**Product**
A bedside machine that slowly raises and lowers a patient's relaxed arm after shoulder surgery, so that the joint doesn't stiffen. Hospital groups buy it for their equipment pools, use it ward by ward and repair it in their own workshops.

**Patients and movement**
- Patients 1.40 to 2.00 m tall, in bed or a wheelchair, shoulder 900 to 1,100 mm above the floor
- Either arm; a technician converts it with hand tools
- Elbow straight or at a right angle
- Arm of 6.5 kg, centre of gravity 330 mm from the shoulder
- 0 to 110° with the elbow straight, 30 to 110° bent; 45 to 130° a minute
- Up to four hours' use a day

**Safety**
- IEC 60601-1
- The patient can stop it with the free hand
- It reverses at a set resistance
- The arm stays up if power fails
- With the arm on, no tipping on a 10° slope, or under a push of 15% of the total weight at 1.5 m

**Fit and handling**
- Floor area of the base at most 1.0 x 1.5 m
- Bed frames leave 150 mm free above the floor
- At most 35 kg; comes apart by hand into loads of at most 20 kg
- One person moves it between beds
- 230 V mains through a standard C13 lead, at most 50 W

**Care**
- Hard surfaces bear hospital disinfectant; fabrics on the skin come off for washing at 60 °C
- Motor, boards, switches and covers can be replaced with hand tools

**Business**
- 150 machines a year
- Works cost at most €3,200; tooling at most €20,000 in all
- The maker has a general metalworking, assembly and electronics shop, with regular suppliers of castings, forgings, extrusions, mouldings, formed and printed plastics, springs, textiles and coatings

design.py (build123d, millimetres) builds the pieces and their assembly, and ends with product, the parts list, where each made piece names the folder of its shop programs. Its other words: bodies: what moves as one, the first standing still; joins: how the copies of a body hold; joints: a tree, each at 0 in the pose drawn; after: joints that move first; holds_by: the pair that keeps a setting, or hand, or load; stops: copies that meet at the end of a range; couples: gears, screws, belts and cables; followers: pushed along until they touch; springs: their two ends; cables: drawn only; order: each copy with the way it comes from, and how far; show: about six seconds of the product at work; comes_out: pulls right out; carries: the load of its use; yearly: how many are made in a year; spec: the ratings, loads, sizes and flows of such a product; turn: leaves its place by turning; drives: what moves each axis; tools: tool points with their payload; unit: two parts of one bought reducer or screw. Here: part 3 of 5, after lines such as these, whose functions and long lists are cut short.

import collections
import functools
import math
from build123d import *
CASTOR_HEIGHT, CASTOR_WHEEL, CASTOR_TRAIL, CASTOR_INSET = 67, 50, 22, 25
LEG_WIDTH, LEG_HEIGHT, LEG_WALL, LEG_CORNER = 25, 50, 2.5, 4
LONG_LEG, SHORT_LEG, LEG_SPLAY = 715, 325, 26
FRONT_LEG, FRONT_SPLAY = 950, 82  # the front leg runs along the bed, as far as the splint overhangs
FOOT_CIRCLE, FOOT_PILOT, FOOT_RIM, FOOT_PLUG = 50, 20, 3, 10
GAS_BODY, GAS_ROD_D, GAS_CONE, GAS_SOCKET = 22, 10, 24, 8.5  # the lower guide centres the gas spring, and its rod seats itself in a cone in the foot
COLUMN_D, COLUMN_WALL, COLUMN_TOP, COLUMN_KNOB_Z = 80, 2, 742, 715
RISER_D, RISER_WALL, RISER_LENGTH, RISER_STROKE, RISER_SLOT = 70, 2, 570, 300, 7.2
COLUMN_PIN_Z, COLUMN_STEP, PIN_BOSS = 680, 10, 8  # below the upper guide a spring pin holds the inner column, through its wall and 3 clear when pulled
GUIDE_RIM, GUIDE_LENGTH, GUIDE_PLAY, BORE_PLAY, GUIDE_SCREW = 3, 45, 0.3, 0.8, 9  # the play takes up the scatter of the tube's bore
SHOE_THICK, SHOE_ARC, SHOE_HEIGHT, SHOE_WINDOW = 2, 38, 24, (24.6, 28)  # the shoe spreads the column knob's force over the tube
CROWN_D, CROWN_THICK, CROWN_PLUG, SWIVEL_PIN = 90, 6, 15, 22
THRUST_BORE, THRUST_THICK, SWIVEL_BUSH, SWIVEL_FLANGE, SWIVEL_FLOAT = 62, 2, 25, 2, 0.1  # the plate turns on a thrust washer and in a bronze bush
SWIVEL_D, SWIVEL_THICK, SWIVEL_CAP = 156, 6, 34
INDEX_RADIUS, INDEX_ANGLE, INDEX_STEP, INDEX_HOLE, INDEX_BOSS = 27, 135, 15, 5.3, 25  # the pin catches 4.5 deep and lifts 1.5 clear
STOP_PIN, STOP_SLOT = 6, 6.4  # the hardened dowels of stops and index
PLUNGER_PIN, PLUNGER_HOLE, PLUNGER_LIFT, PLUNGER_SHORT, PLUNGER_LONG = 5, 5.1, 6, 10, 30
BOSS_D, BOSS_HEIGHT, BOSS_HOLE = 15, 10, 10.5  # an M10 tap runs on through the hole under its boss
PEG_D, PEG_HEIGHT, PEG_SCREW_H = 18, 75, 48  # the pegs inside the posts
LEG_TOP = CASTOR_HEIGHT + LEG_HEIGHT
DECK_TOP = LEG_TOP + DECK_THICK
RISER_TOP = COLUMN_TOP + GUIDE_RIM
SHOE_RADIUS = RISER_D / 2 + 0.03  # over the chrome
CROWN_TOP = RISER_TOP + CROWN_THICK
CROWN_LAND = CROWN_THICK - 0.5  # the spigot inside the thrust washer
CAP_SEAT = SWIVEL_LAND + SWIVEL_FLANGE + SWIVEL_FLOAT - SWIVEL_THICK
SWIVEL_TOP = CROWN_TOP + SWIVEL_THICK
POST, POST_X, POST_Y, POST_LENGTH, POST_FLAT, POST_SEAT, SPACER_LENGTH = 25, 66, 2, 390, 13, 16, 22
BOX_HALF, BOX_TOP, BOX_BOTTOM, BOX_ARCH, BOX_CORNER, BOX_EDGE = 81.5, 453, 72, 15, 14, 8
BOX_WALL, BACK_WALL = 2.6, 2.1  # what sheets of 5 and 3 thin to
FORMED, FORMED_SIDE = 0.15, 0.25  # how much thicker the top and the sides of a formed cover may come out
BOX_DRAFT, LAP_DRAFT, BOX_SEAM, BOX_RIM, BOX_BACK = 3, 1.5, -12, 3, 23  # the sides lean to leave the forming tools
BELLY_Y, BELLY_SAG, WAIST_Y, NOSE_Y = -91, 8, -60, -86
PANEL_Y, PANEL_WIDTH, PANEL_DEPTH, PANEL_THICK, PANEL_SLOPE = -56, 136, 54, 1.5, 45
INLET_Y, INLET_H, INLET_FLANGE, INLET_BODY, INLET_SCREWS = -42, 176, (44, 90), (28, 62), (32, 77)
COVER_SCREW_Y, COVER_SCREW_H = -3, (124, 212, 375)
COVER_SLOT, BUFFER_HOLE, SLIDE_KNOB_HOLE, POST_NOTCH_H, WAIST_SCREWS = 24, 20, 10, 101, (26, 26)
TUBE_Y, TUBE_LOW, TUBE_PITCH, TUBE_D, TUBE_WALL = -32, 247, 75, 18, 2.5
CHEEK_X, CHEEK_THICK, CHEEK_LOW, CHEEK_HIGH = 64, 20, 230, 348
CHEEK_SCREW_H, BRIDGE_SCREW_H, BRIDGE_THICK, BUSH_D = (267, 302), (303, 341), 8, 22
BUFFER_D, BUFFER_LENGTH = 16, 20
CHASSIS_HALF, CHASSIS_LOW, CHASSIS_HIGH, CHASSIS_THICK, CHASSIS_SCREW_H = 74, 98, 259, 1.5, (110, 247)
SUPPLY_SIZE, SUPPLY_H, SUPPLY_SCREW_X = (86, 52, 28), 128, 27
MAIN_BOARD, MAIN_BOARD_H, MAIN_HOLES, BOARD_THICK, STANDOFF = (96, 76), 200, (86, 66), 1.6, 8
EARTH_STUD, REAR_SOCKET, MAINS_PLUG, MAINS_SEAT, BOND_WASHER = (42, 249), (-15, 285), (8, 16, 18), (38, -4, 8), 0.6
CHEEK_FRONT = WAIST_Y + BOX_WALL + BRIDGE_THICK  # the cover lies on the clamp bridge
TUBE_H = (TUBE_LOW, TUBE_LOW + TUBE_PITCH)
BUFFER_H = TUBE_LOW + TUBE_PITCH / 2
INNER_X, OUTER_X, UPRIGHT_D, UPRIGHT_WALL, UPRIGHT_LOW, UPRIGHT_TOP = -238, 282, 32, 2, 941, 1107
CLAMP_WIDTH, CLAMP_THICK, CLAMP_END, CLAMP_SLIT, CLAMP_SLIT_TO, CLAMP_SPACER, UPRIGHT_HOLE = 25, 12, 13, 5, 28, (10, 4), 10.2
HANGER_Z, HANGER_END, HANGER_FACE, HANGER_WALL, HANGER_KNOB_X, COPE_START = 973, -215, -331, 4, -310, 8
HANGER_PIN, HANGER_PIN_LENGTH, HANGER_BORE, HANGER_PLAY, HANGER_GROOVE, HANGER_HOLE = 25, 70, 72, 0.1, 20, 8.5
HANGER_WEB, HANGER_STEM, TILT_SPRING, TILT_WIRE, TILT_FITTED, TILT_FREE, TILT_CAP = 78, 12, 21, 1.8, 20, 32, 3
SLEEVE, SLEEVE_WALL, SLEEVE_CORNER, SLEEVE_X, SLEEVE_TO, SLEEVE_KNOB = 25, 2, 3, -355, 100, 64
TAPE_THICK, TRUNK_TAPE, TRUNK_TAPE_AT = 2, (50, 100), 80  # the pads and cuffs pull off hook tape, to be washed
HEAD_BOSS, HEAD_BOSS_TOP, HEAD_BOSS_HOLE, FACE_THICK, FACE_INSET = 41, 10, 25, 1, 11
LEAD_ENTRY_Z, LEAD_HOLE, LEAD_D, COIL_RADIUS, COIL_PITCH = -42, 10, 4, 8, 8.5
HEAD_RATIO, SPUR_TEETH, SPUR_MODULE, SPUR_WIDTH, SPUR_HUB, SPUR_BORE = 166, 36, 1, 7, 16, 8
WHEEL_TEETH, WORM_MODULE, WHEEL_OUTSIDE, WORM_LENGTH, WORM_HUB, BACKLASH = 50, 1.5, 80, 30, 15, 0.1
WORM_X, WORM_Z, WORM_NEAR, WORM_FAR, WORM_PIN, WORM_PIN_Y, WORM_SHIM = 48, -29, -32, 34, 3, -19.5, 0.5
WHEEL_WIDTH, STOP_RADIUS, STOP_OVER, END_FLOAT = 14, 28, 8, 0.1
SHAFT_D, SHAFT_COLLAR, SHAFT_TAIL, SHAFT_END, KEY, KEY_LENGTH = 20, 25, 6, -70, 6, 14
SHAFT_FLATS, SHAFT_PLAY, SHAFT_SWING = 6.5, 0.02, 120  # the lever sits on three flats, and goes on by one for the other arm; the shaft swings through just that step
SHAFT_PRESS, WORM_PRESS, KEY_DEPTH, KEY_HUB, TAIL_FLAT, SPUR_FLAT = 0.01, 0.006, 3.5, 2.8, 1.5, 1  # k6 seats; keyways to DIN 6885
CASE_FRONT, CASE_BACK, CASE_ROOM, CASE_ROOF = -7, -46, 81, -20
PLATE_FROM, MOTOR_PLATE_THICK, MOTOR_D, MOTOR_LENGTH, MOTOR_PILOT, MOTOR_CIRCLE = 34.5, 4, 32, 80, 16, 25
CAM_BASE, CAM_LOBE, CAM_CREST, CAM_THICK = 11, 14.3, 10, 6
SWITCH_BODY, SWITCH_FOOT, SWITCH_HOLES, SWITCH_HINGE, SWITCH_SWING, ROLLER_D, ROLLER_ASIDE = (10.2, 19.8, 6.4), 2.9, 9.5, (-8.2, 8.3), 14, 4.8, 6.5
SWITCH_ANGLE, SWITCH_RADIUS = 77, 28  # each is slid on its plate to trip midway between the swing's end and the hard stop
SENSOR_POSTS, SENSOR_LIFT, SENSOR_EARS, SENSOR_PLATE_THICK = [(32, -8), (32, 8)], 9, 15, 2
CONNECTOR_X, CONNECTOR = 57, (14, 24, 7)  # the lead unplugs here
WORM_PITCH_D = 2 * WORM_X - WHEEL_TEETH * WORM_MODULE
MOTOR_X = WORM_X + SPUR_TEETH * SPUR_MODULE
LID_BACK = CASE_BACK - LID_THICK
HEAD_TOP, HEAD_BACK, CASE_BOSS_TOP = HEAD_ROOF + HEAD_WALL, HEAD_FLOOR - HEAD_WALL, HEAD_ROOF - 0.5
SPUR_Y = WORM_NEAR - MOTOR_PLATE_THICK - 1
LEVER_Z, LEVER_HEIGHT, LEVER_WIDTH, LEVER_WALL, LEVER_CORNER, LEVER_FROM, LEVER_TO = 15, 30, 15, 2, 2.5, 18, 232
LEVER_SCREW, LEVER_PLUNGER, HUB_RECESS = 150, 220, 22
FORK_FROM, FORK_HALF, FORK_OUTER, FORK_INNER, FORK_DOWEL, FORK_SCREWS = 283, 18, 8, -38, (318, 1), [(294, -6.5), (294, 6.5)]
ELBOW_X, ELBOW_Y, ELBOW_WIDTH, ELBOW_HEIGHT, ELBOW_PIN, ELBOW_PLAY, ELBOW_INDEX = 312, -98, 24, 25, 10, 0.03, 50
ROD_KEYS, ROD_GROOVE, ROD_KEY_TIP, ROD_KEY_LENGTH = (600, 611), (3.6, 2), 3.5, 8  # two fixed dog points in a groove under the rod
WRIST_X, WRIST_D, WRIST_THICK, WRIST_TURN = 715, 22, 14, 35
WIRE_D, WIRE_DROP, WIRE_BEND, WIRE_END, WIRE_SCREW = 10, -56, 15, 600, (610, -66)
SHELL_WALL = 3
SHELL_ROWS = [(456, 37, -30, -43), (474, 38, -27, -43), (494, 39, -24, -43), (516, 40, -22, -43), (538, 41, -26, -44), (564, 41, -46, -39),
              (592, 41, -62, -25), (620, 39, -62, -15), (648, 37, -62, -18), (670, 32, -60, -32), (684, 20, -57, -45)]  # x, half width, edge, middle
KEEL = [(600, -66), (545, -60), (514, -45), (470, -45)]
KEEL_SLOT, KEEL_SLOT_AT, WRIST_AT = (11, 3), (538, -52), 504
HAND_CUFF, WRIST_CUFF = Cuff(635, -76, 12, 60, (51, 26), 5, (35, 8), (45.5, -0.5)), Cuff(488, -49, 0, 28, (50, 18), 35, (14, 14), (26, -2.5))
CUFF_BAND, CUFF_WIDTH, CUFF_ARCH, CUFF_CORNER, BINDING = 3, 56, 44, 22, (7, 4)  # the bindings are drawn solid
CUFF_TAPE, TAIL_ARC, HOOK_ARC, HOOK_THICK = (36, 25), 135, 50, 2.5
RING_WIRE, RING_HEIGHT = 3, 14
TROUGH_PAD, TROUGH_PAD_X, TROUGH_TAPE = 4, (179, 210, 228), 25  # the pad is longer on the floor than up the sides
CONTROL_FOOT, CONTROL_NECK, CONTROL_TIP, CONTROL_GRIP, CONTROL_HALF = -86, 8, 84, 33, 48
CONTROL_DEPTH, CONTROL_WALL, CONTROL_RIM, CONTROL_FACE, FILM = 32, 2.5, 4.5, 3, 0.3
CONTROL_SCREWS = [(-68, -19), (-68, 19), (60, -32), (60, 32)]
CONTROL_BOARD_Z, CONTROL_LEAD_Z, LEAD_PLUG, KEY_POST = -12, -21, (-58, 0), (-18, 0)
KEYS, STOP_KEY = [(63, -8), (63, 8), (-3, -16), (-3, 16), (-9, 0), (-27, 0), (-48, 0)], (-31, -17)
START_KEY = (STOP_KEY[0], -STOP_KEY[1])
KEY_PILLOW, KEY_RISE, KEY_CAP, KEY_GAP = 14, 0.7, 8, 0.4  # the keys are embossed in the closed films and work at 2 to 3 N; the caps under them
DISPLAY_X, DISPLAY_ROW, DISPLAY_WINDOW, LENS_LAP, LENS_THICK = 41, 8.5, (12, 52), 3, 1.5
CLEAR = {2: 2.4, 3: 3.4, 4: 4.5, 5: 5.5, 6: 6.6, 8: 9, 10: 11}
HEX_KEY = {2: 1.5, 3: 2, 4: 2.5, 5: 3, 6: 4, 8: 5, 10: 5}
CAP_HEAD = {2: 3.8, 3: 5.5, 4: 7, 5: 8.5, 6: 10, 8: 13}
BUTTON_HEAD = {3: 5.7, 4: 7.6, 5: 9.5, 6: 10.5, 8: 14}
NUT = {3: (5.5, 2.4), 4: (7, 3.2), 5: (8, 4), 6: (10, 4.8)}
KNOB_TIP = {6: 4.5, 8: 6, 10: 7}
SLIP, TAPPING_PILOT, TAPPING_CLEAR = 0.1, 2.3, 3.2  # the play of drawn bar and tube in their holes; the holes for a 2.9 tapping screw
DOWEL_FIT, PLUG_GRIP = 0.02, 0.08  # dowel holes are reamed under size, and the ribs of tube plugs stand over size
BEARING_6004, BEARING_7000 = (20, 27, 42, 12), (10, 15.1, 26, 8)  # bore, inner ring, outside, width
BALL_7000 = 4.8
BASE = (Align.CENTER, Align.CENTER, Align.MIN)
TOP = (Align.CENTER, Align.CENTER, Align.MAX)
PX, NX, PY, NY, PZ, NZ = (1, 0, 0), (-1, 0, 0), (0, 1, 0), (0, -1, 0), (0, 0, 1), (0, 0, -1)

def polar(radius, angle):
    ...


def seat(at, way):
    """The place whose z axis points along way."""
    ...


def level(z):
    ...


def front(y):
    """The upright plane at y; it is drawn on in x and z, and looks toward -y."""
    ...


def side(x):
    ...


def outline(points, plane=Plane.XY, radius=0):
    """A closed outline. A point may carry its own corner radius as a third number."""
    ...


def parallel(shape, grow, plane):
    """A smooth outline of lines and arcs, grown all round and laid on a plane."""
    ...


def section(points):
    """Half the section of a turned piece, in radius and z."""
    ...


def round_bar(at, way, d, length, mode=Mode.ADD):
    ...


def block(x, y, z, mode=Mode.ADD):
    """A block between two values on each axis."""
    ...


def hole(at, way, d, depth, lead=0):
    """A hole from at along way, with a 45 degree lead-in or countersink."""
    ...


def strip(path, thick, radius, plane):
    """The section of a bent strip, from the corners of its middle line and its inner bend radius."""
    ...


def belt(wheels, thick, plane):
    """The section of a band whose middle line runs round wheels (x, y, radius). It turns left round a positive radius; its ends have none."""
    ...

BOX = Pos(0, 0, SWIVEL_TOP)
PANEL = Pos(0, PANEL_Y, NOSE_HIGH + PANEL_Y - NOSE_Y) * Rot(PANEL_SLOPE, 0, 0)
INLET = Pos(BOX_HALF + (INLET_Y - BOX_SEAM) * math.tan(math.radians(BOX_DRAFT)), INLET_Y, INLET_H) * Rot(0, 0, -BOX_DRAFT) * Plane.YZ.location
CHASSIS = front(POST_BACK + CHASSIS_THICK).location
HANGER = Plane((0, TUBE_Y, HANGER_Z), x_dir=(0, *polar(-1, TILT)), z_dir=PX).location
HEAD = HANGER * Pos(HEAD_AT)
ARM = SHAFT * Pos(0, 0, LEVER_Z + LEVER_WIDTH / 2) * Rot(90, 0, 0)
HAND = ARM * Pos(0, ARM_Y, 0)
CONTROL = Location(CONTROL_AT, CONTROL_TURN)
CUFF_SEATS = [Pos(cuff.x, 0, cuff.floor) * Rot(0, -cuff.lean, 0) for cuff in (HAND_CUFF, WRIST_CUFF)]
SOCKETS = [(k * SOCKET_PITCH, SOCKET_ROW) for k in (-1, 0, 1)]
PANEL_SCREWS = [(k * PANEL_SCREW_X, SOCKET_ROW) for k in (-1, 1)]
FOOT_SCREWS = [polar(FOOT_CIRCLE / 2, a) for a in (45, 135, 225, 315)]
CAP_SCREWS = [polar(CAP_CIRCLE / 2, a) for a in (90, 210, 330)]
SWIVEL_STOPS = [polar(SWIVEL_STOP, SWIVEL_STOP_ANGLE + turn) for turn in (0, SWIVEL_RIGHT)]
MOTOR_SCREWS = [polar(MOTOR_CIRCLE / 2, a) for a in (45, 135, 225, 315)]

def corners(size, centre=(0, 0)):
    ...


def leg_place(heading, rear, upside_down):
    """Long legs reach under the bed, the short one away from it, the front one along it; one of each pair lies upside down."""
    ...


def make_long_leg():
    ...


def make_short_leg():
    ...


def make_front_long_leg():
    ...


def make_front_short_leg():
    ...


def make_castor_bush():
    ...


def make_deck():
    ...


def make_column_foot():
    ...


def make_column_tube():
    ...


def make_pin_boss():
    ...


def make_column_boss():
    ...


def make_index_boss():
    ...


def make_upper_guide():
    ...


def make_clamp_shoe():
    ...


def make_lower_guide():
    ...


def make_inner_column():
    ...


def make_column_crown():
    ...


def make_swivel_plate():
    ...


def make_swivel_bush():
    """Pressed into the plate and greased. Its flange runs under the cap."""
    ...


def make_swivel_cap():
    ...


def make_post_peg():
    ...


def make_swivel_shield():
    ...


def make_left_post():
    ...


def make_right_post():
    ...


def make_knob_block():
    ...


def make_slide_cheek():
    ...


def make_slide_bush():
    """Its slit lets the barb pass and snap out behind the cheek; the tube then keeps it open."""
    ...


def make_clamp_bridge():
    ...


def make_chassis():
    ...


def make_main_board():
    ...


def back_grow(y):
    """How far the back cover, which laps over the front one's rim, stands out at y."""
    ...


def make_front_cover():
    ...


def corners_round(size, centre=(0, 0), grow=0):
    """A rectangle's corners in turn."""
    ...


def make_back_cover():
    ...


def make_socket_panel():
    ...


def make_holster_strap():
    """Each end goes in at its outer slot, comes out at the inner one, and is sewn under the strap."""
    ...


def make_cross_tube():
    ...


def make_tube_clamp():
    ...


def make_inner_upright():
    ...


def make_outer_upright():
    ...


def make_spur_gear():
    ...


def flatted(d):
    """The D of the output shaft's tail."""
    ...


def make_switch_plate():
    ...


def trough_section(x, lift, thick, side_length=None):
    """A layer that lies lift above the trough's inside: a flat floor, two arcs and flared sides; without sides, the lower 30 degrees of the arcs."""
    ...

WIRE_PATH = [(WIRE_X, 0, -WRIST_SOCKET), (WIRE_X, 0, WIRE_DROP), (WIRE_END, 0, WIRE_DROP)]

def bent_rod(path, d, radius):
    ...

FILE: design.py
def make_hand_wire():
    with BuildPart() as part:
        add(bent_rod(WIRE_PATH, WIRE_D, WIRE_BEND))
        hole((WIRE_SCREW[0], 0, WIRE_DROP - WIRE_D / 2), PZ, 4, WIRE_D)  # M4
    return part.part


def shell_section(x, half, edge, middle):
    """A section of the hand shell: hollow under the wrist, domed under the palm."""
    upper, lower = [], []
    for k in range(-4, 5):
        t = k / 4
        y, z = half * t, middle + (edge - middle) * (t**2 + t**4) / 2
        slope = math.atan((edge - middle) * (t + 2 * t**3) / half)
        upper.append((y, z))
        lower.append((y + SHELL_WALL * math.sin(slope), z - SHELL_WALL * math.cos(slope)))
    with BuildSketch(side(x)) as sketch:
        with BuildLine():
            Spline(lower)
            Line(lower[-1], upper[-1])
            Spline(upper[::-1])
            Line(upper[0], lower[0])
        make_face()
    return sketch.sketch


def make_hand_shell():
    nose = SHELL_ROWS[-1][0] - 1
    with BuildPart() as part:
        loft([shell_section(*row) for row in SHELL_ROWS])
        round_bar((WIRE_END - 3, 0, WIRE_DROP), PX, WIRE_D + 9, nose - WIRE_END + 3)
        rib = [*KEEL, *[(x, middle - 1.5) for x, _, _, middle in SHELL_ROWS[1:-1]], (nose - 2, WIRE_DROP + 7), (nose - 2, WIRE_DROP)]
        extrude(outline(rib, front(0)), 2.5, both=True)  # a keel from the wrist to the wire's sleeve
        with BuildSketch(front(0)):
            with Locations(KEEL_SLOT_AT):
                SlotOverall(*KEEL_SLOT, rotation=-20)
        extrude(amount=2.5, both=True, mode=Mode.SUBTRACT)
        round_bar((WIRE_SCREW[0], 0, WIRE_SCREW[1]), PZ, 10, WIRE_DROP - WIRE_SCREW[1])
        for place, height in zip(CUFF_SEATS, (16, 3.5)):  # flat seats for the cuffs' hook tape
            extrude(outline(corners_round(CUFF_TAPE), Plane(place).offset(TAPE_THICK), 3), height)
        hole((WIRE_END, 0, WIRE_DROP), PX, WIRE_D + 0.3, 100)
        hole((WIRE_SCREW[0], 0, WIRE_SCREW[1]), PZ, CLEAR[4], 17)
    return part.part


def ring_place(cuff):
    """The ring's middle; its z points to the bar round which the tail folds."""
    return Pos(0, *cuff.fold) * Rot(-cuff.tilt, 0, 0) * Pos(0, 0, -RING_HEIGHT / 2 - 1)


def cuff_band(cuff, width, thick):
    """From the hem on the ring's lower bar, under the shell, over the arch, through the ring and back over the arch."""
    eye, middle, (y, corner) = 1.5 * CUFF_BAND, CUFF_BAND / 2, cuff.corner
    tail, hem = CUFF_ARCH + middle + CUFF_BAND + HOOK_THICK, ring_place(cuff) * Pos(0, 0, -RING_HEIGHT / 2 - 1)
    end = Vector(0, cuff.arch) + polar(tail, TAIL_ARC) + polar(CUFF_BAND + 1, TAIL_ARC + 90)
    wheels = [(*cuff.hem, 0), (hem.position.Y, hem.position.Z, eye), (y, corner, -corner - middle), (CUFF_CORNER - CUFF_ARCH, CUFF_CORNER, -CUFF_CORNER - middle),
              (0, cuff.arch, -CUFF_ARCH - middle), (*cuff.fold, eye), (0, cuff.arch, tail), (end.X, end.Y, 0)]
    with BuildPart() as part:
        extrude(belt(wheels, thick, side(0)), width / 2, both=True)
    return part.part


def make_hand_strap():
    return cuff_band(HAND_CUFF, CUFF_WIDTH - 2 * BINDING[0], CUFF_BAND)


def make_wrist_strap():
    return cuff_band(WRIST_CUFF, CUFF_WIDTH - 2 * BINDING[0], CUFF_BAND)


# ================================================================ hand control
def control_outline(z, inset):
    with BuildSketch() as sketch:
        with BuildLine():
            ThreePointArc((CONTROL_FOOT + 5, -CONTROL_GRIP), (CONTROL_FOOT, 0), (CONTROL_FOOT + 5, CONTROL_GRIP))
            ThreePointArc((CONTROL_TIP - 11, -CONTROL_HALF), (CONTROL_TIP, 0), (CONTROL_TIP - 11, CONTROL_HALF))
            for k in (-1, 1):
                Polyline((CONTROL_FOOT + 5, k * CONTROL_GRIP), (CONTROL_NECK, k * CONTROL_GRIP), (CONTROL_NECK + 14, k * (CONTROL_HALF - 2)),
                         (CONTROL_TIP - 11, k * CONTROL_HALF))
        make_face()
        fillet(sketch.vertices(), 12)
    return parallel(sketch.sketch, -inset, level(z))


def make_control_case():
    floor, under = CONTROL_WALL - CONTROL_DEPTH, CONTROL_BOARD_Z - BOARD_THICK
    with BuildPart() as part:
        extrude(control_outline(-CONTROL_DEPTH, 0), CONTROL_DEPTH + 1, dir=PZ)
        fillet(part.edges().group_by(Axis.Z)[0], 5)
        fillet(part.edges().group_by(Axis.Z)[-1], 2)
        extrude(control_outline(floor, CONTROL_WALL), -floor - CONTROL_FACE - 2, dir=PZ, mode=Mode.SUBTRACT)
        extrude(control_outline(floor, CONTROL_RIM), CONTROL_DEPTH, dir=PZ, mode=Mode.SUBTRACT)
        for x, y in CONTROL_SCREWS:
            round_bar((x, y, floor), PZ, 10, under - floor)
            hole((x, y, -CONTROL_DEPTH), PZ, 6.5, CONTROL_DEPTH + under - 3)
            hole((x, y, under), NZ, CLEAR[3], 3)
        round_bar((*KEY_POST, floor), PZ, 6, under - floor)  # backs the board under the keys
        hole((CONTROL_FOOT, 0, CONTROL_LEAD_Z), PX, LEAD_HOLE, CONTROL_RIM)
    return part.part


def display_window(z, grow=0):
    return outline(corners_round(DISPLAY_WINDOW, (DISPLAY_X, 0), grow), level(z), 2)


def control_ridge(grow):
    """The bowed ridge between the display and the keys."""
    with BuildSketch() as sketch:
        with Locations((CONTROL_NECK + 12 - 90, 0)):
            Circle(90 + 3 + grow)
            Circle(90 - 3 - grow, mode=Mode.SUBTRACT)
    return sketch.sketch


def make_control_face():
    with BuildPart() as part:
        extrude(control_outline(0, CONTROL_RIM + 0.3), CONTROL_FACE, dir=NZ)
        extrude(control_ridge(0) & control_outline(0, CONTROL_RIM + 1), 2, dir=PZ)
        for x, y in CONTROL_SCREWS:
            round_bar((x, y, CONTROL_BOARD_Z), PZ, 7.5, -CONTROL_BOARD_Z - 1)
            hole((x, y, CONTROL_BOARD_Z), PZ, TAPPING_PILOT, 10)
        for x, y in [*KEYS, STOP_KEY, START_KEY]:
            hole((x, y, 0), NZ, KEY_PILLOW - 1, CONTROL_FACE)
        extrude(display_window(0), CONTROL_FACE, dir=NZ, mode=Mode.SUBTRACT)
        extrude(display_window(0, LENS_LAP + 0.3), LENS_THICK, dir=NZ, mode=Mode.SUBTRACT)
    return part.part


def make_display_lens():
    """Glued into the face, under the rim of the film's window."""
    with BuildPart() as part:
        extrude(display_window(0, LENS_LAP), LENS_THICK, dir=NZ)
    return part.part


def film_outline(k):
    """The film on the display's side of the ridge (k = 1) or on the keys' side (k = 0)."""
    return (control_outline(0, CONTROL_RIM + 2) - control_ridge(1)).faces().sort_by(Axis.X)[k]


def pillows(k, z, mode=Mode.ADD):
    """The embossed keys of a film, on its face at z."""
    r = KEY_PILLOW / 2 - 0.4 * (FILM - z)
    with Locations([(x, y, z) for x, y in [*KEYS, STOP_KEY, START_KEY] if (x > DISPLAY_X) == k]):
        Cone(r, r - 2 * KEY_RISE, KEY_RISE, align=BASE, mode=mode)


def control_film(k):
    with BuildPart() as part:
        extrude(film_outline(k), FILM, dir=PZ)
        pillows(k, FILM)
        pillows(k, 0, Mode.SUBTRACT)
        if k:
            extrude(display_window(0), FILM, dir=PZ, mode=Mode.SUBTRACT)
    return part.part


def make_key_film():
    return control_film(0)


def make_display_film():
    return control_film(1)


def make_control_board():
    with BuildPart() as part:
        extrude(control_outline(0, CONTROL_RIM + 1), BOARD_THICK, dir=PZ)
        for x, y in CONTROL_SCREWS:
            hole((x, y, 0), PZ, 3.2, BOARD_THICK)
    return part.part


# ================================================================ bought parts
def hexagon(across, z, height, mode=Mode.ADD):
    with BuildSketch(level(z)) as sketch:
        RegularPolygon(across / 2, 6, major_radius=False)
    extrude(sketch.sketch, abs(height), dir=(0, 0, math.copysign(1, height)), mode=mode)


@functools.cache
def screw(standard, d, length):
    r, tip = d / 2, 0.12 * d
    if standard == "ISO4762":
        head, top = [(r, 0), (CAP_HEAD[d] / 2, 0), (CAP_HEAD[d] / 2, d, d / 10)], d
    elif standard == "ISO7380":
        rim, top = BUTTON_HEAD[d] / 2, 0.55 * d
        head = [(r, 0), (rim, 0), (rim, 0.15 * top), (0.8 * rim, top, 0.45 * d)]
    elif standard == "ISO10642":
        head, top = [(r, -0.62 * d), (1.12 * d, 0)], 0
    elif standard == "TAPPING":
        head, top, tip = [(r, 0), (2.75, 0), (2.75, 2.4, 1)], 2.4, 0.35 * d
    else:
        head, top = [(r, 0)], 0
    with BuildPart() as part:
        revolve(section([(0, -length), (r - tip, -length), (r, tip - length), *head, (0, top)]))
        hexagon(HEX_KEY.get(d, 2) * (0.8 if standard == "ISO4026" else 1), top, -0.35 * d, Mode.SUBTRACT)
    return part.part


def nut(d, across=None, height=None):
    with BuildPart() as part:
        hexagon(across or NUT[d][0], 0, height or NUT[d][1])
        hole((0, 0, 0), PZ, d, height or NUT[d][1])
    return part.part


def dome_nut(d):
    across, height = NUT[d]
    r = across / 2 - 0.25
    with BuildPart() as part:
        hexagon(across, 0, height)
        revolve(section([(0, height), (r, height), (r, 2 * d, r - 0.1), (0, 2 * d)]))
        hole((0, 0, 0), PZ, d, 1.5 * d)
    return part.part


def sleeve(bore, outside, start, end):
    """Washers, spacers, inserts and bearing rings."""
    with BuildPart() as part:
        round_bar((0, 0, start), PZ, outside, end - start)
        hole((0, 0, start), PZ, bore, end - start)
    return part.part


def stepped(steps, bore=0):
    """A round part from its diameters, each with the heights between which it runs."""
    with BuildPart() as part:
        for d, start, end in steps:
            round_bar((0, 0, start), PZ, d, end - start)
        if bore:
            hole((0, 0, -100), PZ, bore, 200)
    return part.part


def dowel(d, length):
    with BuildPart() as part:
        Cylinder(d / 2, length, align=BASE)
        chamfer(part.edges().filter_by(GeomType.CIRCLE), d / 10)
    return part.part


def inner_ring(size):
    return sleeve(size[0], size[1], 0, size[3])


def outer_ring(size):
    return sleeve(size[1] + 0.2, size[2], 0, size[3])


def thrust_ring(outer):
    """A ring of the worm's bearings. The row of balls is drawn as a bead on the outer ring, which runs in the inner one's race."""
    size = BEARING_7000
    with BuildPart() as part:
        add(outer_ring(size) if outer else inner_ring(size))
        with Locations((0, 0, size[3] / 2)):
            Torus((size[0] + size[2]) / 4, BALL_7000 / 2 + 0.02 * (not outer), mode=Mode.ADD if outer else Mode.SUBTRACT)
    return part.part


def worm():
    """The worm of the bought set, drawn to its pitch diameter; z points to the spur gear."""
    near, far = -WORM_NEAR - BEARING_7000[3], BEARING_7000[3] + WORM_SHIM - WORM_FAR
    with BuildPart() as part:
        add(stepped([(WORM_HUB, far, near), (WORM_PITCH_D, -WORM_LENGTH / 2, WORM_LENGTH / 2)], BEARING_7000[0] + 0.02))  # it slips on, and the cross pin drives it
        hole((WORM_HUB / 2, 0, -WORM_PIN_Y), NX, WORM_PIN, WORM_HUB)
    return part.part


def worm_wheel():
    """The throated wheel of the bought set, drawn to its pitch surface. It comes finish-bored, with keyway and dowel hole."""
    half = WHEEL_WIDTH / 2
    with BuildPart() as part:
        add(stepped([(WHEEL_OUTSIDE, -half, half), (BEARING_6004[1], -half - 1, -half)]))
        Torus(WORM_X, WORM_PITCH_D / 2 + 0.2, mode=Mode.SUBTRACT)
        hole((0, 0, half), NZ, SHAFT_D + 0.03, WHEEL_WIDTH + 1, 0.5)
        block((0, SHAFT_D / 2 + KEY_HUB), (-KEY / 2, KEY / 2), (-WHEEL_WIDTH, WHEEL_WIDTH), Mode.SUBTRACT)
        hole((*polar(STOP_RADIUS, 180 + SHAFT_SWING / 2), half), NZ, STOP_PIN - DOWEL_FIT, 10)
    return part.part


def rod_key():
    with BuildPart() as part:
        add(stepped([(ROD_KEY_TIP, 0, 2.5), (5, 2.5, ROD_KEY_LENGTH)]))
        hexagon(2.5, ROD_KEY_LENGTH, -2, Mode.SUBTRACT)
    return part.part


def stud(d, length, dog):
    """The threaded stud of a knob, with a plain tip of length dog."""
    round_bar((0, 0, 0), NZ, d, length - dog)
    if dog:
        round_bar((0, 0, 0), NZ, KNOB_TIP[d], length)


def key_screw():
    with BuildPart() as part:
        hexagon(13, 0, 7)
        stud(10, 20, 5)
    return part.part


@functools.cache
def lobed_knob(size, d, length, dog=0):
    neck, thick = 0.18 * size, 0.33 * size
    with BuildPart() as part:
        with BuildSketch(level(neck)) as sketch:
            Circle(size / 2)
            with PolarLocations(0.69 * size, 6, 30):
                Circle(0.25 * size, mode=Mode.SUBTRACT)
            fillet(sketch.vertices().filter_by(lambda v: abs(v.Y) > 0.1), 0.08 * size)
        extrude(amount=thick)
        fillet(part.edges().group_by(Axis.Z)[-1], 0.06 * size)
        Cone(d, d + 1.5, neck, align=BASE)
        stud(d, length, dog)
    return part.part


def three_arm_knob():
    with BuildPart() as part:
        with BuildSketch(level(14)):
            add(outline([p for a in (0, 120, 240) for p in ((*polar(42, a - 8), 4), (*polar(42, a + 8), 4), (*polar(15, a + 60), 10))]))
        extrude(amount=16)
        fillet(part.edges().group_by(Axis.Z)[-1], 3)
        revolve(section([(0, 0), (10, 0), (12, 32, 3), (0, 32)]))
        stud(10, COLUMN_STUD, 0)
    return part.part


def wing_knob():
    with BuildPart() as part:
        extrude(outline([(-5, 14), (5, 14), (15, 19, 2), (15, 32, 2), (-15, 32, 2), (-15, 19, 2)], front(0)), 4, both=True)
        Cylinder(6, 4, align=BASE)
        Cylinder(4, 14, align=BASE)
        round_bar((0, 0, 13), PZ, 13, 14)
        stud(6, 40, 0)
    return part.part


def knurled_knob():
    with BuildPart() as part:
        revolve(section([(0, 0), (7, 0), (7, 3), (10, 3), (10, 11, 1.5), (0, 11)]))
        stud(6, 12, 0)
    return part.part


def plunger_body(thread):
    with BuildPart() as part:
        hexagon(14, 0, 4)
        round_bar((0, 0, 0), NZ, 10, thread)
        hole((0, 0, 4), NZ, PLUNGER_PIN + 0.1, thread + 4)
    return part.part


def plunger_pin(thread):
    r, tip = PLUNGER_PIN / 2, -thread - PLUNGER_LIFT
    with BuildPart() as part:
        revolve(section([(0, tip), (r - 0.5, tip), (r, tip + 0.5), (r, 4), (5.5, 4), (6, 20, 3), (11, 21, 1.5), (11, 27, 3), (0, 27)]))
    return part.part


def castor_fork():
    """Origin under the leg; the wheel trails toward +x, and the brake pedal stands opposite."""
    axle = CASTOR_WHEEL / 2 - CASTOR_HEIGHT
    with BuildPart() as part:
        extrude(outline([(-17, -10), (20, -10), (CASTOR_TRAIL + 12, axle - 9, 7), (CASTOR_TRAIL - 8, axle - 9, 7)], front(0)), 13, both=True)
        block((-30, 50), (-11, 11), (-CASTOR_HEIGHT, -13), Mode.SUBTRACT)
        round_bar((0, 0, 0), NZ, 20, 3)
        round_bar((0, 0, -3), NZ, 38, 8)
        extrude(strip([(-8, -12), (-22, -12), (-30, -24), (-44, -24)], 2, 2, front(9)), 18, dir=NY)
        round_bar((CASTOR_TRAIL, -15, axle), PY, 8, 30)
        round_bar((0, 0, 0), PZ, 10, 20)
    return part.part


def castor_wheel():
    with BuildPart() as part:
        revolve(section([(4.1, -10), (CASTOR_WHEEL / 2, -10, 5), (CASTOR_WHEEL / 2, 10, 5), (4.1, 10)]))
    return part.part


def tube_plug(width, height, wall, corner):
    """A ribbed plug for square or flat tube."""
    with BuildPart() as part:
        extrude(outline(corners_round((width, height)), radius=corner), 4)
        chamfer(part.edges().group_by(Axis.Z)[-1], 1.5)
        extrude(outline(corners_round((width, height), grow=-wall), radius=corner), -11)
    return part.part

def round_plug(d, wall, depth):
    rib = (d + PLUG_GRIP) / 2 - wall
    with BuildPart() as part:
        revolve(section([(0, -depth), (rib - 0.5, -depth), (rib, 0.5 - depth), (rib, 0), (d / 2, 0), (d / 2, 3, 2), (0, 3)]))
    return part.part


COLUMN_STUD, GAS_CYLINDER, GAS_ROD, KEY_WASHER = 30, 560, 410, 1.8
GAS_LENGTH = RISER_TOP - CROWN_PLUG - DECK_TOP - FOOT_RIM - FOOT_PLUG + (GAS_CONE - GAS_ROD_D) / 2


def gas_cylinder():
    with BuildPart() as part:
        add(stepped([(GAS_BODY, -GAS_CYLINDER, 0), (8, 0, 9)]))
        hole((0, 0, -GAS_CYLINDER), PZ, GAS_ROD_D + 0.1, GAS_CYLINDER - 10)
    return part.part


def gas_rod():
    return stepped([(GAS_ROD_D, -GAS_LENGTH, GAS_ROD - GAS_LENGTH), (8, -GAS_LENGTH - 9, -GAS_LENGTH)])


def power_supply():
    """Its keyed headers lie on the steps at both ends: mains on +x, 24 V on -x."""
    length, width, height = SUPPLY_SIZE
    with BuildPart() as part:
        Box(length - 20, width, height, align=BASE)
        Box(length, width, 14, align=BASE)
        with Locations(MAINS_SEAT):
            Box(MAINS_PLUG[0] - 0.04, MAINS_PLUG[1] - 0.04, height, align=BASE, mode=Mode.SUBTRACT)
        for k in (-1, 1):
            hole((k * SUPPLY_SCREW_X, 0, 0), PZ, 3, 6)
    return part.part


def mains_plug():
    with BuildPart() as part:
        Box(*MAINS_PLUG, align=BASE)
    return part.part


def ring_terminal():
    with BuildPart() as part:
        Cylinder(4, 0.8, align=BASE)
        block((-10, 0), (-2, 2), (0, 0.8))
        round_bar((-8, 0, 2), NX, 4, 8)
        hole((0, 0, 0), PZ, 4.3, 0.8)
    return part.part


def mains_inlet():
    """Flange with switch, fuse drawer and IEC 60320 C14 socket, from the top down."""
    with BuildPart() as part:
        extrude(outline(corners_round(INLET_FLANGE), radius=4), 2)
        extrude(outline(corners_round(INLET_BODY), level(-30), 3), 34)
        extrude(outline([(-10, 17), (10, 17), (10, 28), (-10, 28)], level(4), 1), 2.5)
        block((-10, 10), (3, 13), (4, 5))
        extrude(outline([(-12, -2), (12, -2), (12, -14), (7, -19), (-7, -19), (-12, -14)], level(4), 1), 16, dir=NZ, mode=Mode.SUBTRACT)
        for x, y in ((-7, -8), (7, -8), (0, -12)):
            block((x - 1, x + 1), (y - 2, y + 2), (-12, 2))
        for x, y in corners(INLET_SCREWS):
            hole((x, y, 0), PZ, CLEAR[3], 2)
    return part.part


def panel_socket():
    with BuildPart() as part:
        add(stepped([(20, 0, 2), (17, 2, 5), (16, -14, 0)]))
        hole((0, 0, 5), NZ, 13, 10)
    return part.part


def plug_shell():
    return stepped([(13, -5, 5), (19, 5, 15), (16, 15, 22)])


def plug_boot():
    with BuildPart() as part:
        revolve(section([(0, 22), (7.5, 22), (7, 36), (4, 46), (0, 46)]))
    return part.part


def grommet(wall, ribs=1):
    tail = [(11 - 0.3 * k, 4 + 6.5 * k, 8 + 6.5 * k) for k in range(ribs)]
    return stepped([(14, 0, 2.5), (LEAD_HOLE, -wall, 0), (12, -wall - 1.5, -wall), (7.5, 2.5, tail[-1][2]), *tail], LEAD_D + 0.1)


def buffer():
    with BuildPart() as part:
        revolve(section([(0, -8), (2.5, -8), (2.5, 0), (BUFFER_D / 2, 0), (BUFFER_D / 2, BUFFER_LENGTH, 4), (0, BUFFER_LENGTH)]))
    return part.part


def gearmotor():
    with BuildPart() as part:
        add(stepped([(MOTOR_PILOT, 0, 2), (MOTOR_D, -38, 0), (MOTOR_D - 2, 7 - MOTOR_LENGTH, -38), (MOTOR_D - 6, -MOTOR_LENGTH, 7 - MOTOR_LENGTH)]))
        hole((0, 0, 2), NZ, SPUR_BORE + 0.1, 12)
        for x, y in MOTOR_SCREWS:
            hole((x, y, 0), NZ, 3, 6)
    return part.part


def gearmotor_shaft():
    end = MOTOR_PLATE_THICK + 1 + 2 * SPUR_WIDTH
    with BuildPart() as part:
        round_bar((0, 0, -10), PZ, SPUR_BORE - 0.02, end + 10)
        block((SPUR_BORE / 2 - SPUR_FLAT, SPUR_BORE), (-SPUR_BORE, SPUR_BORE), (end - 10, end), Mode.SUBTRACT)
    return part.part


def parallel_key():
    with BuildPart() as part:
        with Locations((SHAFT_D / 2 - KEY_DEPTH + KEY / 2, 0)):
            Box(KEY, KEY, KEY_LENGTH)
    return part.part


def potentiometer():
    with BuildPart() as part:
        Cylinder(11, 7, align=BASE)
        extrude(outline(corners_round((8, 2 * SENSOR_EARS + 8)), radius=3), 2)
        block((0, 15), (-5, 5), (0, 5))
        hole((0, 0, 0), PZ, 10.2, 7)
        for k in (-1, 1):
            hole((0, k * SENSOR_EARS, 0), PZ, CLEAR[3], 2)
    return part.part


def potentiometer_rotor():
    with BuildPart() as part:
        Cylinder(5, 7, align=BASE)
        extrude(flatted(SHAFT_TAIL), 7, mode=Mode.SUBTRACT)
    return part.part


def limit_switch():
    """Origin midway between its screws; its lever lies toward -x."""
    (height, length, thick), (x, y) = SWITCH_BODY, SWITCH_HINGE
    with BuildPart() as part:
        block((SWITCH_FOOT - height, SWITCH_FOOT), (-length / 2, length / 2), (-thick / 2, thick / 2))
        for k in (-1, 1):
            block((x - 1, 0), (y - 1, length / 2), (k * 1.65, k * thick / 2))
            hole((0, k * SWITCH_HOLES / 2, -thick / 2), PZ, CLEAR[2], thick)
        for tag in (-8, 0, 8):
            block((SWITCH_FOOT, SWITCH_FOOT + 3), (tag - 0.3, tag + 0.3), (-1.2, 1.2))
    return part.part


def limit_lever():
    """The switch's hinged lever; its roller is drawn as part of it."""
    (x, y), roller = SWITCH_HINGE, CAM_BASE + 0.05 + ROLLER_D / 2 - SWITCH_RADIUS
    with BuildPart() as part:
        with BuildSketch():
            add(outline([(x + 0.3, y), (x - 0.3, y), (roller + 1.6, -ROLLER_ASIDE), (roller + 2.2, -ROLLER_ASIDE)]))
            for at, d in ((SWITCH_HINGE, 1.6), ((roller, -ROLLER_ASIDE), ROLLER_D)):
                with Locations(at):
                    Circle(d / 2)
        extrude(amount=1.6, both=True)
    return part.part


def head_connector():
    with BuildPart() as part:
        Box(*CONNECTOR, align=TOP)
    return part.part


def hex_spacer(length, stud_length=0):
    with BuildPart() as part:
        hexagon(5.5, 0, length)
        hole((0, 0, length), NZ, 3, 8)
        if stud_length:
            round_bar((0, 0, 0), NZ, 3, stud_length)
        else:
            hole((0, 0, 0), PZ, 3, 8)
    return part.part


def tape(size):
    """A patch of hook tape with its loop tape on it, drawn closed."""
    with BuildPart() as part:
        extrude(outline(corners_round(size), radius=3), TAPE_THICK, dir=NZ)
    return part.part


def trough_tape():
    with BuildPart() as part:
        extrude(trough_section(TROUGH_PAD_X[0] + 2, 0, TAPE_THICK, 6), TROUGH_TAPE, dir=PX)
    return part.part


def strap_ring():
    length = CUFF_WIDTH + 1 + RING_WIRE
    with BuildPart() as part:
        with BuildSketch(front(0)) as line:
            RectangleRounded(length, RING_HEIGHT, 2)
        with BuildSketch(side(0)) as wire:
            with Locations((0, RING_HEIGHT / 2)):
                Circle(RING_WIRE / 2)
        sweep(wire.sketch, line.sketch.wire())
    return part.part


def hook_tab():
    """Sewn under a cuff's tail; it grips the band's loop face. Origin in the centre of the arch."""
    with BuildPart() as part:
        with BuildSketch(side(0)):
            with BuildLine():
                CenterArc((0, 0), CUFF_ARCH + CUFF_BAND + HOOK_THICK / 2, TAIL_ARC, -HOOK_ARC)
            trace(line_width=HOOK_THICK)
        extrude(amount=CUFF_WIDTH / 2 - BINDING[0] - 2, both=True)
    return part.part


def key_switch():
    top = KEY_RISE - KEY_GAP - CONTROL_BOARD_Z
    with BuildPart() as part:
        Box(6, 6, 5, align=BASE)
        revolve(section([(0, 5), (2, 5), (2, 8), (KEY_CAP / 2, 8), (KEY_CAP / 2, top, 1), (0, top)]))
    return part.part


def display():
    with BuildPart() as part:
        block((-10, 10), (-28, 28), (3, 8.5))
        with Locations([(k * DISPLAY_ROW, 0) for k in (-1, 1)]):
            Box(2.5, 40, 3, align=BASE)
    return part.part


# ================================================================ places
def point(frame, x=0, y=0, z=0):
    return [round(v, 3) for v in (frame * Pos(x, y, z)).position]


def way(frame, direction):
    return [round(v, 5) for v in (frame * Pos(direction)).position - frame.position]


LEGS = [(LONG_LEG, leg_place(180 - LEG_SPLAY, 1, True)), (SHORT_LEG, leg_place(LEG_SPLAY, 1, False)),
        (LONG_LEG, leg_place(180 - LEG_SPLAY, -1, False)), (FRONT_LEG, leg_place(FRONT_SPLAY, -1, True))]
CASTORS = [Pos(*point(place, length - CASTOR_INSET)[:2], CASTOR_HEIGHT) for length, place in LEGS]
KEY_SEAT = seat((0, COLUMN_D / 2 + BOSS_HEIGHT, COLUMN_KNOB_Z), PY)
COLUMN_LOCK = seat((COLUMN_D / 2 + PIN_BOSS, 0, COLUMN_PIN_Z), PX)
SWIVEL_PLUNGER = BOX * Pos(*polar(INDEX_RADIUS, INDEX_ANGLE), INDEX_BOSS)
LEVER_LOCK = ARM * Pos(LEVER_PLUNGER, 0, LEVER_HEIGHT / 2 + BOSS_HEIGHT)
ELBOW = ARM * Pos(ELBOW_X, ELBOW_Y, 0)
ELBOW_LOCK = ELBOW * Pos(0, ELBOW_INDEX, FORK_HALF)
HANGER_LOCK = Pos(HANGER_KNOB_X, TUBE_Y, HANGER_Z + HANGER_GROOVE / 2 + 25)
SPRING_SEAT = HANGER * Pos(0, 0, HANGER_FACE + HANGER_WEB)
POST_SPOTS = [BOX * Pos(k * POST_X, POST_Y, 0) for k in (-1, 1)]
CHASSIS_FACE = BOX * CHASSIS * Pos(0, 0, CHASSIS_THICK)
EARTH = CHASSIS_FACE * Pos(EARTH_STUD)
BOARD = BOX * CHASSIS * Pos(0, MAIN_BOARD_H, STANDOFF)
SUPPLY = CHASSIS_FACE * Pos(0, SUPPLY_H)
MAINS_HEADER = SUPPLY * Pos(MAINS_SEAT)
PANEL_FACE = BOX * PANEL * Pos(0, 0, FORMED + PANEL_THICK)
REAR_FACE = BOX * seat((REAR_SOCKET[0], BOX_BACK, REAR_SOCKET[1]), PY)
SOCKET_SPOTS = [*[PANEL_FACE * Pos(spot) for spot in SOCKETS], REAR_FACE]
TUBE_Z = [SWIVEL_TOP + h for h in TUBE_H]
SLEEVE_FRAME = HANGER * Pos(0, 0, SLEEVE_X)
WORM_AXIS = HEAD * Pos(WORM_X, 0, WORM_Z) * front(0).location
MOTOR = HEAD * Pos(MOTOR_X, WORM_NEAR, WORM_Z) * front(0).location
MOTOR_PLATE = HEAD * front(WORM_NEAR).location
WORM_CAP = HEAD * front(WORM_FAR).location
WORM_TURN = 45
WORM = WORM_AXIS * Rot(0, 0, WORM_TURN)
WORM_BEARINGS = [WORM_AXIS * Pos(0, 0, z) for z in (-WORM_NEAR - BEARING_7000[3], WORM_SHIM - WORM_FAR)]
WORM_GEAR = WORM * Pos(0, 0, -SPUR_Y)
MOTOR_TURN = 270 + 180 / SPUR_TEETH - WORM_TURN  # a tooth lies in a gap
MOTOR_GEAR = MOTOR * Rot(0, 0, MOTOR_TURN) * Pos(0, 0, MOTOR_PLATE_THICK + 1)
SENSOR_PLATE = HEAD * Pos(0, 0, LID_BACK - SENSOR_LIFT)
SENSOR = SENSOR_PLATE * Pos(0, 0, -SENSOR_PLATE_THICK) * Rot(180, 0, 0)
HEAD_SPLICE = HEAD * Pos(CONNECTOR_X, 0, CASE_BACK)
FACE = HEAD * Pos(0, 0, HEAD_TOP + FORMED + FACE_THICK)
FLIP = Rot(180, 0, 0)
ALONG = Rot(0, 90, 0)  # z along the arm
WRIST = HAND * Pos(WRIST_X, 0, 0) * Plane((0, 0, 0), x_dir=NZ, z_dir=PX).location
CUFFS = [(HAND * place, cuff) for place, cuff in zip(CUFF_SEATS, (HAND_CUFF, WRIST_CUFF))]
BINDINGS = [Pos(k * (CUFF_WIDTH - BINDING[0]) / 2, 0, 0) for k in (-1, 1)]
CONTROL_BOARD = CONTROL * Pos(0, 0, CONTROL_BOARD_Z)

if __name__ == "__main__":
    castor_bush, column_boss, tube_clamp, switch_plate = make_castor_bush(), make_column_boss(), make_tube_clamp(), make_switch_plate()
    post_peg, slide_cheek, slide_bush, cross_tube, spur_gear = make_post_peg(), make_slide_cheek(), make_slide_bush(), make_cross_tube(), make_spur_gear()
    fork, wheel, m3_nut = castor_fork(), castor_wheel(), nut(3)
    assembly = Compound(children=[
        LEGS[0][1] * make_long_leg(),  # Long leg-1
        LEGS[1][1] * make_short_leg(),  # Short leg-1
        LEGS[2][1] * make_front_long_leg(),  # Front long leg-1
        LEGS[3][1] * make_front_short_leg(),  # Front short leg-1
        *[place * castor_bush for place in CASTORS],  # Castor bush
        *[place * fork for place in CASTORS],  # Castor fork
        *[place * seat((CASTOR_TRAIL, 0, CASTOR_WHEEL / 2 - CASTOR_HEIGHT), PY) * wheel for place in CASTORS],  # Castor wheel
        *[place * side(length).location * tube_plug(LEG_WIDTH, LEG_HEIGHT, LEG_WALL, LEG_CORNER) for length, place in LEGS],  # Leg plug
        Pos(0, 0, LEG_TOP) * make_deck(),  # Deck-1
        Pos(0, 0, DECK_TOP) * make_column_foot(),  # Column foot-1
        *[Pos(x, y, LEG_TOP) * FLIP * screw("ISO4762", 8, 20) for x, y in FOOT_SCREWS],  # Foot screw
        Pos(0, 0, DECK_TOP + FOOT_RIM) * make_column_tube(),  # Column tube-1
        *[seat((0, k * COLUMN_D / 2, COLUMN_KNOB_Z), (0, k, 0)) * column_boss for k in (-1, 1)],  # Column boss
        seat((COLUMN_D / 2, 0, COLUMN_PIN_Z), PX) * make_pin_boss(),  # Pin boss-1
        Pos(0, 0, COLUMN_TOP) * make_upper_guide(),  # Upper guide-1
        Pos(0, 0, COLUMN_KNOB_Z) * make_clamp_shoe(),  # Clamp shoe-1
        front(-SHOE_RADIUS - SHOE_THICK - COLUMN_STUD).location * Pos(0, COLUMN_KNOB_Z) * Rot(0, 0, 45) * three_arm_knob(),  # Column knob-1
        KEY_SEAT * sleeve(10.2, 18.1, 0, KEY_WASHER),  # Key washer-1
        KEY_SEAT * Pos(0, 0, KEY_WASHER) * key_screw(),  # Key screw-1
        Pos(0, 0, RISER_TOP) * make_inner_column(),  # Inner column-1
        Pos(0, 0, RISER_TOP - RISER_LENGTH) * make_lower_guide(),  # Lower guide-1
        *[seat((k * RISER_D / 2, 0, RISER_TOP - RISER_LENGTH + GUIDE_SCREW), (k, 0, 0)) * screw("TAPPING", 2.9, 9.5) for k in (-1, 1)],  # Guide screw
        Pos(0, 0, RISER_TOP) * make_column_crown(),  # Column crown-1
        Pos(0, 0, RISER_TOP - CROWN_PLUG) * gas_cylinder(),  # Gas spring-1
        Pos(0, 0, RISER_TOP - CROWN_PLUG) * gas_rod(),  # Gas spring rod-1
        Pos(0, 0, CROWN_TOP) * sleeve(THRUST_BORE, CROWN_D, -THRUST_THICK, 0),  # Thrust washer-1
        Pos(*SWIVEL_STOPS[0], RISER_TOP + CROWN_LAND) * screw("ISO4762", 5, 10),  # Swivel stop-1
        BOX * make_swivel_plate(),  # Swivel plate-1
        BOX * make_swivel_bush(),  # Swivel bush-1
        BOX * Pos(0, 0, CAP_SEAT) * make_swivel_cap(),  # Swivel cap-1
        *[BOX * Pos(x, y, CAP_SEAT + SWIVEL_THICK) * screw("ISO4762", 5, 16) for x, y in CAP_SCREWS],  # Swivel screw
        BOX * make_swivel_shield(),  # Swivel shield-1
        BOX * Pos(polar(INDEX_RADIUS, INDEX_ANGLE)) * make_index_boss(),  # Index boss-1
        *[place * plunger_body(PLUNGER_LONG) for place in (SWIVEL_PLUNGER, ELBOW_LOCK)],  # Long plunger
        *[place * plunger_pin(PLUNGER_LONG) for place in (SWIVEL_PLUNGER, ELBOW_LOCK)],  # Long plunger pin
        *[place * Rot(0, 0, turn) * post_peg for place, turn in zip(POST_SPOTS, (0, 45))],  # Post peg
        *[place * Pos(0, 0, -SWIVEL_THICK) * FLIP * screw("ISO7380", 8, 20) for place in POST_SPOTS],  # Peg screw

        POST_SPOTS[0] * make_left_post(),  # Left post-1
        POST_SPOTS[1] * make_right_post(),  # Right post-1
        POST_SPOTS[0] * Pos(0, 0, PEG_SCREW_H) * front(-POST / 2).location * make_knob_block(),  # Knob block-1
        POST_SPOTS[0] * Pos(0, 0, PEG_SCREW_H) * front(-POST / 2 - SPACER_LENGTH).location * Rot(0, 0, 90) * wing_knob(),  # Wing knob-1
        POST_SPOTS[1] * seat((*polar(POST_FLAT, -45), PEG_SCREW_H), (1, -1, 0)) * lobed_knob(32, 6, 20),  # Post knob-1
        *[BOX * Pos(k * CHEEK_X, 0, 0) * slide_cheek for k in (-1, 1)],  # Slide cheek
        *[seat((k * CHEEK_X + CHEEK_THICK / 2, TUBE_Y, z), PX) * slide_bush for k in (-1, 1) for z in TUBE_Z],  # Slide bush
        BOX * Pos(0, 0, TUBE_H[1]) * front(CHEEK_FRONT).location * make_clamp_bridge(),  # Clamp bridge-1
        *[BOX * seat((k * CHEEK_X, CHEEK_FRONT - BRIDGE_THICK, h), NY) * screw("ISO10642", 4, 16) for k in (-1, 1) for h in BRIDGE_SCREW_H],  # Bridge screw
        front(TUBE_Y - TUBE_D / 2 - 20).location * Pos(0, TUBE_Z[1]) * lobed_knob(42, 8, 20, 3),  # Slide knob-1
        *[BOX * seat((k * (CHEEK_X + CHEEK_THICK / 2), TUBE_Y, BUFFER_H), (k, 0, 0)) * buffer() for k in (-1, 1)],  # Buffer
        BOX * CHASSIS * make_chassis(),  # Chassis-1
        *[CHASSIS_FACE * Pos(k * CHEEK_X, h) * FLIP * screw("ISO7380", 5, 35) for k in (-1, 1) for h in CHEEK_SCREW_H],  # Cheek screw
        *[BOX * CHASSIS * Pos(k * CHEEK_X, h) * sleeve(5.3, 10, -BOND_WASHER, 0) for k in (-1, 1) for h in CHASSIS_SCREW_H],  # Bond washer
        *[BOX * CHASSIS * Pos(k * CHEEK_X, h, -BOND_WASHER) * FLIP * screw("ISO7380", 5, 10) for k in (-1, 1) for h in CHASSIS_SCREW_H],  # Chassis screw
        *[BOX * CHASSIS * Pos(spot) * sleeve(3, 4.2, 0, STANDOFF) for spot in corners(MAIN_HOLES, (0, MAIN_BOARD_H))],  # Stand off
        BOX * CHASSIS * Pos(EARTH_STUD) * stepped([(4, 0, 12)]),  # Earth stud-1
        EARTH * sleeve(4.3, 8, 0, 1),  # Earth washer-1
        EARTH * Pos(0, 0, 1) * ring_terminal(),  # Earth terminal-1
        EARTH * Pos(0, 0, 1.8) * nut(4),  # Earth nut-1
        SUPPLY * power_supply(),  # Power supply-1
        MAINS_HEADER * mains_plug(),  # Mains plug-1
        *[BOX * CHASSIS * Pos(k * SUPPLY_SCREW_X, SUPPLY_H) * FLIP * screw("ISO7380", 3, 6) for k in (-1, 1)],  # Short M3 screw
        BOARD * make_main_board(),  # Main board-1
        *[BOARD * Pos(x, y, BOARD_THICK) * screw("ISO7380", 3, 6) for x, y in corners(MAIN_HOLES)],  # Short M3 screw
        BOX * make_front_cover(),  # Front cover-1
        BOX * make_back_cover(),  # Back cover-1
        *[BOX * seat((k * (BOX_HALF + back_grow(COVER_SCREW_Y) + FORMED_SIDE), COVER_SCREW_Y, h), (k, 0, 0)) * screw("ISO7380", 4, 12) for k in (-1, 1) for h in COVER_SCREW_H],  # Cover screw
        BOX * PANEL * Pos(0, 0, FORMED) * make_socket_panel(),  # Socket panel-1
        *[place * panel_socket() for place in SOCKET_SPOTS[:3]],  # Socket
        REAR_FACE * panel_socket(),  # Rear socket-1
        *[place * Pos(0, 0, -wall) * FLIP * nut(16, 19, 3) for place, wall in zip(SOCKET_SPOTS, [BOX_WALL + FORMED + PANEL_THICK] * 3 + [BACK_WALL])],  # Socket nut
        SOCKET_SPOTS[0] * plug_shell(),  # Head plug-1
        SOCKET_SPOTS[0] * plug_boot(),  # Head plug boot-1
        REAR_FACE * plug_shell(),  # Rear plug-1
        REAR_FACE * plug_boot(),  # Rear plug boot-1
        BOX * INLET * Pos(0, 0, FORMED_SIDE) * mains_inlet(),  # Mains inlet-1
        BOX * make_holster_strap(),  # Holster strap-1
        *[PANEL_FACE * Pos(spot) * screw("ISO7380", 3, 8) for spot in PANEL_SCREWS],  # M3 screw
        *[BOX * INLET * Pos(x, y, FORMED_SIDE + 2) * screw("ISO7380", 3, 8) for x, y in corners(INLET_SCREWS)],  # M3 screw
        *[BOX * seat((x, WAIST_Y - FORMED_SIDE, h), NY) * screw("ISO7380", 3, 8) for x, h in corners(WAIST_SCREWS, (0, TUBE_H[1]))],  # Waist screw
        *[BOX * PANEL * Pos(x, y, -BOX_WALL) * FLIP * m3_nut for x, y in PANEL_SCREWS],  # M3 nut
        *[BOX * INLET * Pos(x, y, -BOX_WALL) * FLIP * m3_nut for x, y in corners(INLET_SCREWS)],  # M3 nut

        *[Pos(INNER_X, TUBE_Y, z) * cross_tube for z in TUBE_Z],  # Cross tube
        Pos(INNER_X, TUBE_Y, HANGER_Z) * make_inner_upright(),  # Inner upright-1
        Pos(OUTER_X, TUBE_Y, HANGER_Z) * make_outer_upright(),  # Outer upright-1
        *[Pos(x, TUBE_Y, TUBE_Z[0]) * tube_clamp for x in (INNER_X, OUTER_X)],  # Tube clamp
        *[seat((x, TUBE_Y + k * CLAMP_WIDTH / 2, z), (0, k, 0)) * sleeve(6.4, CLAMP_SPACER[0], 0, CLAMP_SPACER[1]) for x in (INNER_X, OUTER_X) for k in (-1, 1) for z in TUBE_Z],  # Upright spacer
        *[seat((x, TUBE_Y - CLAMP_WIDTH / 2 - CLAMP_SPACER[1], z), NY) * screw("ISO7380", 6, 40) for x in (INNER_X, OUTER_X) for z in TUBE_Z],  # Upright screw
        *[seat((x, TUBE_Y + CLAMP_WIDTH / 2 + CLAMP_SPACER[1], z), PY) * dome_nut(6) for x in (INNER_X, OUTER_X) for z in TUBE_Z],  # Upright nut
        *[seat((x + k * UPRIGHT_D / 2, TUBE_Y, z), (k, 0, 0)) * round_plug(TUBE_D, TUBE_WALL, 9) for k, x in ((-1, INNER_X), (1, OUTER_X)) for z in TUBE_Z],  # Tube plug
        *[seat((x, TUBE_Y, z), d) * round_plug(UPRIGHT_D, UPRIGHT_WALL, 10) for x, z, d in ((INNER_X, UPRIGHT_TOP, PZ), (OUTER_X, UPRIGHT_TOP, PZ), (OUTER_X, UPRIGHT_LOW, NZ))],  # Upright cap
